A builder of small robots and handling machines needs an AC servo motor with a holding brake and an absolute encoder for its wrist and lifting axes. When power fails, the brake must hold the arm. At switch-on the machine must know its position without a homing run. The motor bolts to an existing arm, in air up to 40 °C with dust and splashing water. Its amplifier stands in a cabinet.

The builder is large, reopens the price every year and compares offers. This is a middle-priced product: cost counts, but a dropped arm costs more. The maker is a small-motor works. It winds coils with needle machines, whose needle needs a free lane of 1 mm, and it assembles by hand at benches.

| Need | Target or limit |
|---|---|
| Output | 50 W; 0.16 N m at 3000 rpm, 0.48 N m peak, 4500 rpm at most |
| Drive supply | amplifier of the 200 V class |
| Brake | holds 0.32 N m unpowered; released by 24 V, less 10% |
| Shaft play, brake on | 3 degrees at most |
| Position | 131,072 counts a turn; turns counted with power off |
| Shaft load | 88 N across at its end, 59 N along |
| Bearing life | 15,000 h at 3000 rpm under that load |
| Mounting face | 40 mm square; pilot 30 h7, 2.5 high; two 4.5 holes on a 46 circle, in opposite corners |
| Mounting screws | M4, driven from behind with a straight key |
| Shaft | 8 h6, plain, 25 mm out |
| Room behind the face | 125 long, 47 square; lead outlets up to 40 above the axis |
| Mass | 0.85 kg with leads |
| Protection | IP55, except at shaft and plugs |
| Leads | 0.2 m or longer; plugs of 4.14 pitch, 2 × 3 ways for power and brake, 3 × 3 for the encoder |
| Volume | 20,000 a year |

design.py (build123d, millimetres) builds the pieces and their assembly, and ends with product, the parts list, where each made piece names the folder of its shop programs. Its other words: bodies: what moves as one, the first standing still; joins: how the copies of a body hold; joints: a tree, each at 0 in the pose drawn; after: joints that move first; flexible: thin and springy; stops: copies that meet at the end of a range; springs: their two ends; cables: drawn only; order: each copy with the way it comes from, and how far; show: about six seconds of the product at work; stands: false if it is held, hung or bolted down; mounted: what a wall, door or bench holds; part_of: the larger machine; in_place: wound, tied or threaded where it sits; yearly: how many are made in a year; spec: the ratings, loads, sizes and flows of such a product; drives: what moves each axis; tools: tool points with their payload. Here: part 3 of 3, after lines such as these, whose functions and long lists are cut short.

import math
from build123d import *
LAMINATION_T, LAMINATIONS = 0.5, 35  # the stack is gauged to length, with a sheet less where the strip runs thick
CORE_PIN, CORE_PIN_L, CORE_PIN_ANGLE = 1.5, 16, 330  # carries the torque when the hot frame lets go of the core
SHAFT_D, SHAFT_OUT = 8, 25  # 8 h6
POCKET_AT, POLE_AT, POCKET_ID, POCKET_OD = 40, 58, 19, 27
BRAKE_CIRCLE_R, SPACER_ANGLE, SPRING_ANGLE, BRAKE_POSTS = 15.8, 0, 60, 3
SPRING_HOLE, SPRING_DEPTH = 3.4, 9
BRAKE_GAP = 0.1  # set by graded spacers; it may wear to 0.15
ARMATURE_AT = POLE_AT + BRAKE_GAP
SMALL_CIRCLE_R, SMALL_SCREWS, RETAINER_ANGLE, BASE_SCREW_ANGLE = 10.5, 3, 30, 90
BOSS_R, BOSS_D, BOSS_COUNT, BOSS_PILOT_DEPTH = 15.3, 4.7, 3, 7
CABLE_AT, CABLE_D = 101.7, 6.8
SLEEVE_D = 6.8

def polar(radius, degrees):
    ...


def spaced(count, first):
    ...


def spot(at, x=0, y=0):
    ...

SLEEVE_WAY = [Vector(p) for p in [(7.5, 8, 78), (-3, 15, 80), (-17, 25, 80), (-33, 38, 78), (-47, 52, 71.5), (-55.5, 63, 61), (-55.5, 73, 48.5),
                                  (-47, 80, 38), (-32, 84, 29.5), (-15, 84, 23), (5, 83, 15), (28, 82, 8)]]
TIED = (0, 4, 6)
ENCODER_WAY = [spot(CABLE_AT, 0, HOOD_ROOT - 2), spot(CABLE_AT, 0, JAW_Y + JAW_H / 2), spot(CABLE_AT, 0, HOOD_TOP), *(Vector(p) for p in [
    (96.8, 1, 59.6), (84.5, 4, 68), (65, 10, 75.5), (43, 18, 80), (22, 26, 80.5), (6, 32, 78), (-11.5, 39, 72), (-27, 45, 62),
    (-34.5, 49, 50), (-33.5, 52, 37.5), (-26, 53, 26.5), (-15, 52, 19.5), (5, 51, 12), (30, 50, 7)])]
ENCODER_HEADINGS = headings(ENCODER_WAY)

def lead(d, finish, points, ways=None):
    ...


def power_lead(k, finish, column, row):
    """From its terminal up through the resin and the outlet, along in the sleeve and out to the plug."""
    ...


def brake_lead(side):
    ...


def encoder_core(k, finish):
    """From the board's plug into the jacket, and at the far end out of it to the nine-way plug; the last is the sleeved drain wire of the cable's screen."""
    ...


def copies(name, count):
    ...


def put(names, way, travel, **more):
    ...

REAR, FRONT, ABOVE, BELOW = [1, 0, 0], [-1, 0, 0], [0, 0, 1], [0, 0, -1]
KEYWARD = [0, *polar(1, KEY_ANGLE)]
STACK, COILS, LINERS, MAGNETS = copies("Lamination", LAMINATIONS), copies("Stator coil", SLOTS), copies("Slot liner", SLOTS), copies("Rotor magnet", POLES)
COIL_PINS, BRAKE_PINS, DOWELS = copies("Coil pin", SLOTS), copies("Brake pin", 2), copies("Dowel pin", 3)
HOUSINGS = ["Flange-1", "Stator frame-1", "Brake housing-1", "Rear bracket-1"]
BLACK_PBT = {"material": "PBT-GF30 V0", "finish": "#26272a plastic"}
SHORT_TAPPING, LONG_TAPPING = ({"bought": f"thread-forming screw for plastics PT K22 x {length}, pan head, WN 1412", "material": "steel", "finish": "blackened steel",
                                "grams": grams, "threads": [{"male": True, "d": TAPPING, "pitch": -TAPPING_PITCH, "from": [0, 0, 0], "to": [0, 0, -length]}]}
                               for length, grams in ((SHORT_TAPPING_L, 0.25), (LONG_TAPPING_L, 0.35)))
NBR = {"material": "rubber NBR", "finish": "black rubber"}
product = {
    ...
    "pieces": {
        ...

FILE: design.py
        "Set screw": {"bought": "ISO4026 M2.5x3"},
        "Code disc": {"bought": "chrome-on-glass code disc 24 x 9 x 1, 17 bit absolute", "material": "glass", "finish": "clear", "grams": 1},
        "Turn magnet": {"bought": "neodymium disc magnet 6 x 2, N35SH, diametrically magnetised", "material": "neodymium", "finish": "nickel", "grams": 0.42},
        "Grating": {"bought": "chrome-on-glass reticle 6 x 5 x 0.3, matched to the code disc", "material": "glass", "finish": "clear", "grams": 0.022},
        "Photodiode array": {"bought": "photodiode array chip for optical encoders, 3.3 V", "material": "epoxy", "finish": "#23204a plastic", "grams": 0.11},
        "Turn sensor": {"bought": "micropower magnetoresistive sine and cosine sensor chip, SOIC-8, 3.3 V", "material": "epoxy", "finish": "black plastic", "grams": 0.08},
        "Encoder board": {"folder": "encoder_board", "material": "FR4", "finish": "green plastic"},
        "Board screw": SHORT_TAPPING,
        "Board socket": {"bought": "JST GH socket BM06B-GHS-TBT, 6 ways, 50 V 1 A", "material": "pa66", "finish": "#efe9d8 plastic", "grams": 0.3},
        "Board plug": {"bought": "JST GH plug GHR-06V-S, 6 ways, 50 V 1 A", "material": "pa66", "finish": "white plastic", "grams": 0.15},
        "Cover gasket": {"folder": "cover_gasket", **NBR},
        "Encoder cover": {"folder": "encoder_cover", **BLACK_PBT},
        "Cover sleeve": {"folder": "cover_sleeve", "material": "stainless steel 304", "finish": "stainless steel"},
        "Encoder grommet": {"folder": "encoder_grommet", **NBR},
        "Cable clamp": {"folder": "cable_clamp", **BLACK_PBT},
        "Cable clamp screw": LONG_TAPPING,
        "Washer": {"bought": "small washer ISO7092 M3, 3.2 x 6 x 0.5", "material": "zinc steel", "finish": "nickel", "grams": 0.08},
        "Lock washer": {"bought": "spring lock washer M3, DIN 7980, square section, 3.1 x 5.6 x 1", "material": "zinc steel", "finish": "nickel", "grams": 0.102},
        "Cover screw": {"bought": "ISO7045 M3x35", "finish": "nickel"},
        "Label": {"folder": "label", "material": "PET", "finish": "white plastic"},
        "Cable tie": {"bought": "cable tie 1.8 x 71, nylon, 35 N", "material": "pa66", "finish": "black plastic", "grams": 0.12, "flexible": True},
        "Power plug": {"bought": "Mini Universal Mate-N-Lok plug 172168-1, 6 ways, with crimp pins, 600 V 9 A", "material": "pa66", "finish": "#f1eee2 plastic", "grams": 3},
        "Encoder plug": {"bought": "Mini Universal Mate-N-Lok plug 172169-1, 9 ways, with crimp pins, 600 V 9 A", "material": "pa66", "finish": "#f1eee2 plastic", "grams": 4},
    },
    "bodies": {
        "stator": ["Flange-1"],
        "rotor": ["Shaft-1", "Sleeve key-1", "Rotor sleeve-1", *MAGNETS, "Magnet band-1", "Front bearing inner ring-1", "Rear bearing inner ring-1",
                  "Circlip-1", "Hub key-1", "Brake hub-1", "Hub circlip-1", "Disc hub-1", "Set screw-1", "Code disc-1", "Turn magnet-1",
                  "Friction disc-1"],  # turns with its hub, but floats along it
        "armature": ["Armature-1"],
    },
    # The faces between flange, frame, housing and bracket take liquid sealant, as do the tie screws' threads, which locks them.
    # Brake, outlet, retainer, base and set screws go in with thread-locker.
    "joins": [
        *[[a, b, "weld"] for a, b in zip(STACK, STACK[1:])],
        *[[sheet, "Stator frame-1", "press"] for sheet in STACK],  # the frame is shrunk on, over retaining compound
        *[[pin, housing, "press"] for k, pin in enumerate(DOWELS) for housing in HOUSINGS[k:k + 2]],
        ["Core pin-1", STACK[LAMINATIONS // 2], "glue"],
        *[[name, "Encapsulation-1", "glue"] for name in [*COILS, *LINERS, *copies("End insulator", 2), "Star board-1", "Power outlet-1"]],
        *[[pin, "End insulator-2", "press"] for pin in COIL_PINS],
        *[[pin, other, "solder"] for pin, coil_name in zip(COIL_PINS, COILS) for other in (coil_name, "Star board-1")],
        ["Encapsulation-1", STACK[0], "glue"],
        ["Power outlet-1", "Stator frame-1", "glue"],  # sealant; the rails carry the load
        ["Power grommet-1", "Power outlet-1", "press"],
        ["Rotor sleeve-1", "Shaft-1", "glue"],
        *[[name, other, "glue"] for name in MAGNETS for other in ("Rotor sleeve-1", "Magnet band-1")],
        ["Front bearing inner ring-1", "Shaft-1", "press"],
        ["Rear bearing inner ring-1", "Shaft-1", "press"],
        ["Brake hub-1", "Shaft-1", "glue"],
        ["Brake coil-1", "Brake bobbin-1", "linked"],
        ["Coil tape-1", "Brake coil-1", "glue"],
        *[[pin, "Brake bobbin-1", "press"] for pin in BRAKE_PINS],
        *[[pin, "Brake coil-1", "solder"] for pin in BRAKE_PINS],
        *[[name, "Brake potting-1", "glue"] for name in ("Brake bobbin-1", "Coil tape-1", "Brake housing-1")],
        *[[name, "Lamp board-1", "solder"] for name in ("Lamp-1", "Pin header-1")],
        *[[name, "Encoder board-1", "solder"] for name in ["Pin socket-1", "Photodiode array-1", "Turn sensor-1", "Board socket-1"]],
        ["Board plug-1", "Board socket-1", "press"],  # held by its own latch
        ["Grating-1", "Photodiode array-1", "glue"],
        ["Code disc-1", "Disc hub-1", "glue"],
        ["Turn magnet-1", "Disc hub-1", "glue"],
        *[[name, ground, "glue"] for name in copies("Label", 2) for ground in ("Stator frame-1", "Brake housing-1")],
    ],
    "joints": [
        # The armature lands on the outer pole alone. Hot and 10% under voltage, the coil still draws it in at the worn gap of 0.15
        {"name": "brake", "type": "slide", "on": "stator", "moves": "armature", "at": list(spot(ARMATURE_AT)), "axis": FRONT, "range": [0, BRAKE_GAP]},
        {"name": "shaft", "type": "hinge", "on": "stator", "moves": "rotor", "at": list(spot(0)), "axis": FRONT, "after": {"brake": BRAKE_GAP}},
    ],
    "stops": [
        {"joint": "brake", "at": 0, "between": ["Armature-1", "Friction disc-1"]},
        {"joint": "brake", "at": BRAKE_GAP, "between": ["Armature-1", "Brake housing-1"]},
    ],
    "springs": [{"copy": name, "from": ["stator", list(spot(POLE_AT - SPRING_DEPTH, *polar(BRAKE_CIRCLE_R, angle)))],
                 "to": ["armature", list(spot(ARMATURE_AT, *polar(BRAKE_CIRCLE_R, angle)))]}
                for name, angle in zip(copies("Brake spring", BRAKE_POSTS), spaced(BRAKE_POSTS, SPRING_ANGLE))],
    "drives": [
        {"joint": "shaft", "by": [COILS[0], MAGNETS[0]], "rated": 0.16, "peak": 0.48, "speed": 27000, "brake": True},  # 4500 rpm at most, 3000 rated
    ],
    "tools": [{"on": "Shaft-1", "at": list(spot(-SHAFT_OUT)), "payload_kg": 9}],
    # Supplies, all from the amplifier's cabinet:
    #   U, V, W  amplifier of the 200 V class; the motor takes 51 V and 0.9 A as rated, and at most 93 V and 2.5 A (peak torque at 4500 rpm):
    #            power plug, 0.75 mm2 red, white and black, star board, pins, coils
    #   earth    power plug, 0.75 mm2 green-yellow, tag, toothed washer and screw on the stator frame; spring pins on to flange, housing and bracket
    #   24 V     0.26 A, through the interlock relay and the stop button: power plug, two 0.3 mm2 wires, pins, brake coil
    #   5 V      0.1 A, with 3.6 V backup and the serial pair: encoder plug, screened cable, board plug, encoder board, header, lamp
    #   screen   encoder plug, braid and drain wire, board plug, encoder board, header, lamp board, base screw, rear bracket
    # The stop button cuts the amplifier and the 24 V, so the springs apply the brake.
    # Fuses, overload trip and the brake's surge absorber are in the cabinet.
    "cables": [
        power_lead(0, "#5fae2e plastic", 1, 0),
        power_lead(1, "#d8281e plastic", 1, 1),
        power_lead(2, "white plastic", 2, 1),
        power_lead(3, "black plastic", 2, 0),
        lead(SLEEVE_D, "black plastic", SLEEVE_WAY),
        brake_lead(-1),
        brake_lead(1),
        lead(CABLE_D, "black rubber", ENCODER_WAY, ENCODER_HEADINGS),
        *[encoder_core(k, f"{colour} plastic") for k, colour in enumerate(["red", "black", "blue", "yellow", "orange", "green"])],
    ],
    "order": [
        {"group": "core", "steps": [
            {"put": [STACK[0]]},
            *[put(sheet, REAR, 5) for sheet in STACK[1:]],
            put("Core pin-1", [0, *polar(1, CORE_PIN_ANGLE)], 5),
            put(LINERS, REAR, 25),
            put("End insulator-1", FRONT, 10),
            put("End insulator-2", REAR, 10),
            put(COIL_PINS, REAR, 10),
            *[{"put": [name], "in_place": "wound"} for name in COILS],
            put("Star board-1", REAR, 10)]},
        {"group": "power outlet", "steps": [{"put": ["Power outlet-1"]}, put("Power grommet-1", BELOW, 20)]},
        {"group": "stator", "steps": [
            {"put": ["Stator frame-1"]},
            put("@core", REAR, 35),
            put("@power outlet", REAR, 15),  # with its four leads, which are then soldered in plain view
            put("Earth washer-1", REAR, 10),
            put("Earth tag-1", REAR, 10),
            put("Earth screw-1", REAR, 15),
            {"put": ["Encapsulation-1"], "in_place": "poured"},
            put(DOWELS[1], REAR, 10)]},
        {"group": "rotor", "steps": [
            {"put": ["Shaft-1"]},
            put("Sleeve key-1", KEYWARD, 10),
            put("Rotor sleeve-1", REAR, 85),
            put(MAGNETS, FRONT, 60),
            {"put": ["Magnet band-1"], "in_place": "wound"},
            put("Hub key-1", KEYWARD, 10),  # the rotor is then balanced in two planes to G2.5, and magnetised
            put(["Front bearing inner ring-1", "Front bearing outer ring-1"], FRONT, 40)]},
        {"group": "brake coil", "steps": [
            {"put": ["Brake bobbin-1"]},
            put(BRAKE_PINS, ABOVE, 10),
            {"put": ["Brake coil-1"], "in_place": "wound"},
            {"put": ["Coil tape-1"], "in_place": "wound"}]},
        {"group": "magnet body", "steps": [
            {"put": ["Brake housing-1"]},
            put("@brake coil", REAR, 35),
            {"put": ["Brake potting-1"], "in_place": "poured"},  # once the leads are on the pins
            put("Brake grommet-1", ABOVE, 12),
            put("Brake outlet-1", ABOVE, 12),
            put(copies("Outlet screw", 2), ABOVE, 15),
            put("Brake outlet clamp-1", FRONT, 12),
            put(copies("Outlet clamp screw", 2), FRONT, 15),
            put(copies("Brake spring", BRAKE_POSTS), REAR, 30),
            put("Armature-1", REAR, 20),
            put(copies("Brake spacer", BRAKE_POSTS), REAR, 20),  # of the grade that suits this armature and this disc
            put("Friction disc-1", REAR, 20),
            put("Fixed plate-1", REAR, 20),
            put(copies("Brake screw", BRAKE_POSTS), REAR, 25),  # a dial on the armature, through the disc's hole, then shows the gap as the coil is switched
            put(DOWELS[2], REAR, 10)]},
        {"group": "bracket", "steps": [
            {"put": ["Rear bracket-1"]},
            put(["Rear bearing inner ring-1", "Rear bearing outer ring-1"], FRONT, 15),
            put("Bearing retainer-1", FRONT, 10),
            put(copies("Retainer screw", SMALL_SCREWS), FRONT, 12)]},
        {"group": "lamps", "steps": [{"put": ["Lamp board-1"]}, put(["Lamp-1", "Pin header-1"], REAR, 10)]},
        {"group": "disc hub", "steps": [{"put": ["Disc hub-1"]}, put("Turn magnet-1", REAR, 10)]},
        {"group": "reader", "steps": [
            {"put": ["Encoder board-1"]},
            put(["Photodiode array-1", "Turn sensor-1", "Pin socket-1"], FRONT, 10),
            put("Grating-1", FRONT, 10),  # bonded in a jig that holds the board by its two peg holes
            put("Board socket-1", REAR, 10)]},
        {"group": "cover", "steps": [{"put": ["Encoder cover-1"]}, put("Encoder grommet-1", REAR, 20)]},
        {"put": ["Flange-1"]},
        put(DOWELS[0], REAR, 10),
        put("Wave washer-1", REAR, 15),
        put("@stator", REAR, 15),
        put("@rotor", REAR, 65),
        put("@magnet body", REAR, 60),
        put("Brake hub-1", REAR, 30),  # with the coil switched on, so that the disc floats
        put("Hub circlip-1", REAR, 25),
        put("@bracket", REAR, 25),  # pressed on by its bearing's inner ring
        put(copies("Tie screw", 2), REAR, 95),
        put("Circlip-1", REAR, 15),
        put("Cover gasket-1", REAR, 20),
        put("Encoder base-1", REAR, 20),
        put("@lamps", REAR, 20),
        put(copies("Base screw", SMALL_SCREWS), REAR, 20),
        put("@disc hub", REAR, 20),
        put("Set screw-1", KEYWARD, 25),
        put("Code disc-1", REAR, 15),  # its track is centred to 0.002 under a camera while the shaft turns; then the adhesive is cured by light
        put("@reader", REAR, 15),
        put(copies("Board screw", BOSS_COUNT), REAR, 15),
        put("Board plug-1", REAR, 10),
        put("@cover", REAR, 35),  # it slides along the cable, which is clamped last
        put(copies("Cover sleeve", 2), REAR, 30),
        put(copies("Washer", 2), REAR, 10),
        put(copies("Lock washer", 2), REAR, 10),
        put(copies("Cover screw", 2), REAR, 40),
        put("Cable clamp-1", REAR, 10),
        put(copies("Cable clamp screw", 2), REAR, 12),
        put("Label-1", [0, -1, 0], 10),
        put("Label-2", [0, 1, 0], 10),
        put(["Power plug-1", "Encoder plug-1"], ABOVE, 60),  # their crimped pins are pushed in from behind
        {"put": copies("Cable tie", len(TIED)), "in_place": "tied"},
    ],
    "show": [
        {"move": {"brake": BRAKE_GAP}, "seconds": 0.5},
        {"move": {"shaft": 360}, "seconds": 1.2},
        {"move": {"shaft": 180}, "seconds": 0.8},
        {"move": {"shaft": 1440}, "seconds": 3, "steady": True},
        {"move": {"brake": 0}, "seconds": 0.5},
    ],
    "spec": {
        "grams": 750,
        "volts": 200,  # the amplifier's class; it gives the motor 51 V at the rated point
        "watts": 50,
        "mates": [["Flange-1", "PCD 46"]],
        "loads": [{"on": "Shaft-1", "newtons": 88, "way": BELOW, "at": list(spot(-SHAFT_OUT))},
                  {"on": "Shaft-1", "newtons": 59, "way": REAR, "at": list(spot(-SHAFT_OUT))},
                  {"joint": "shaft", "newton_metres": 0.48}],
    },
}
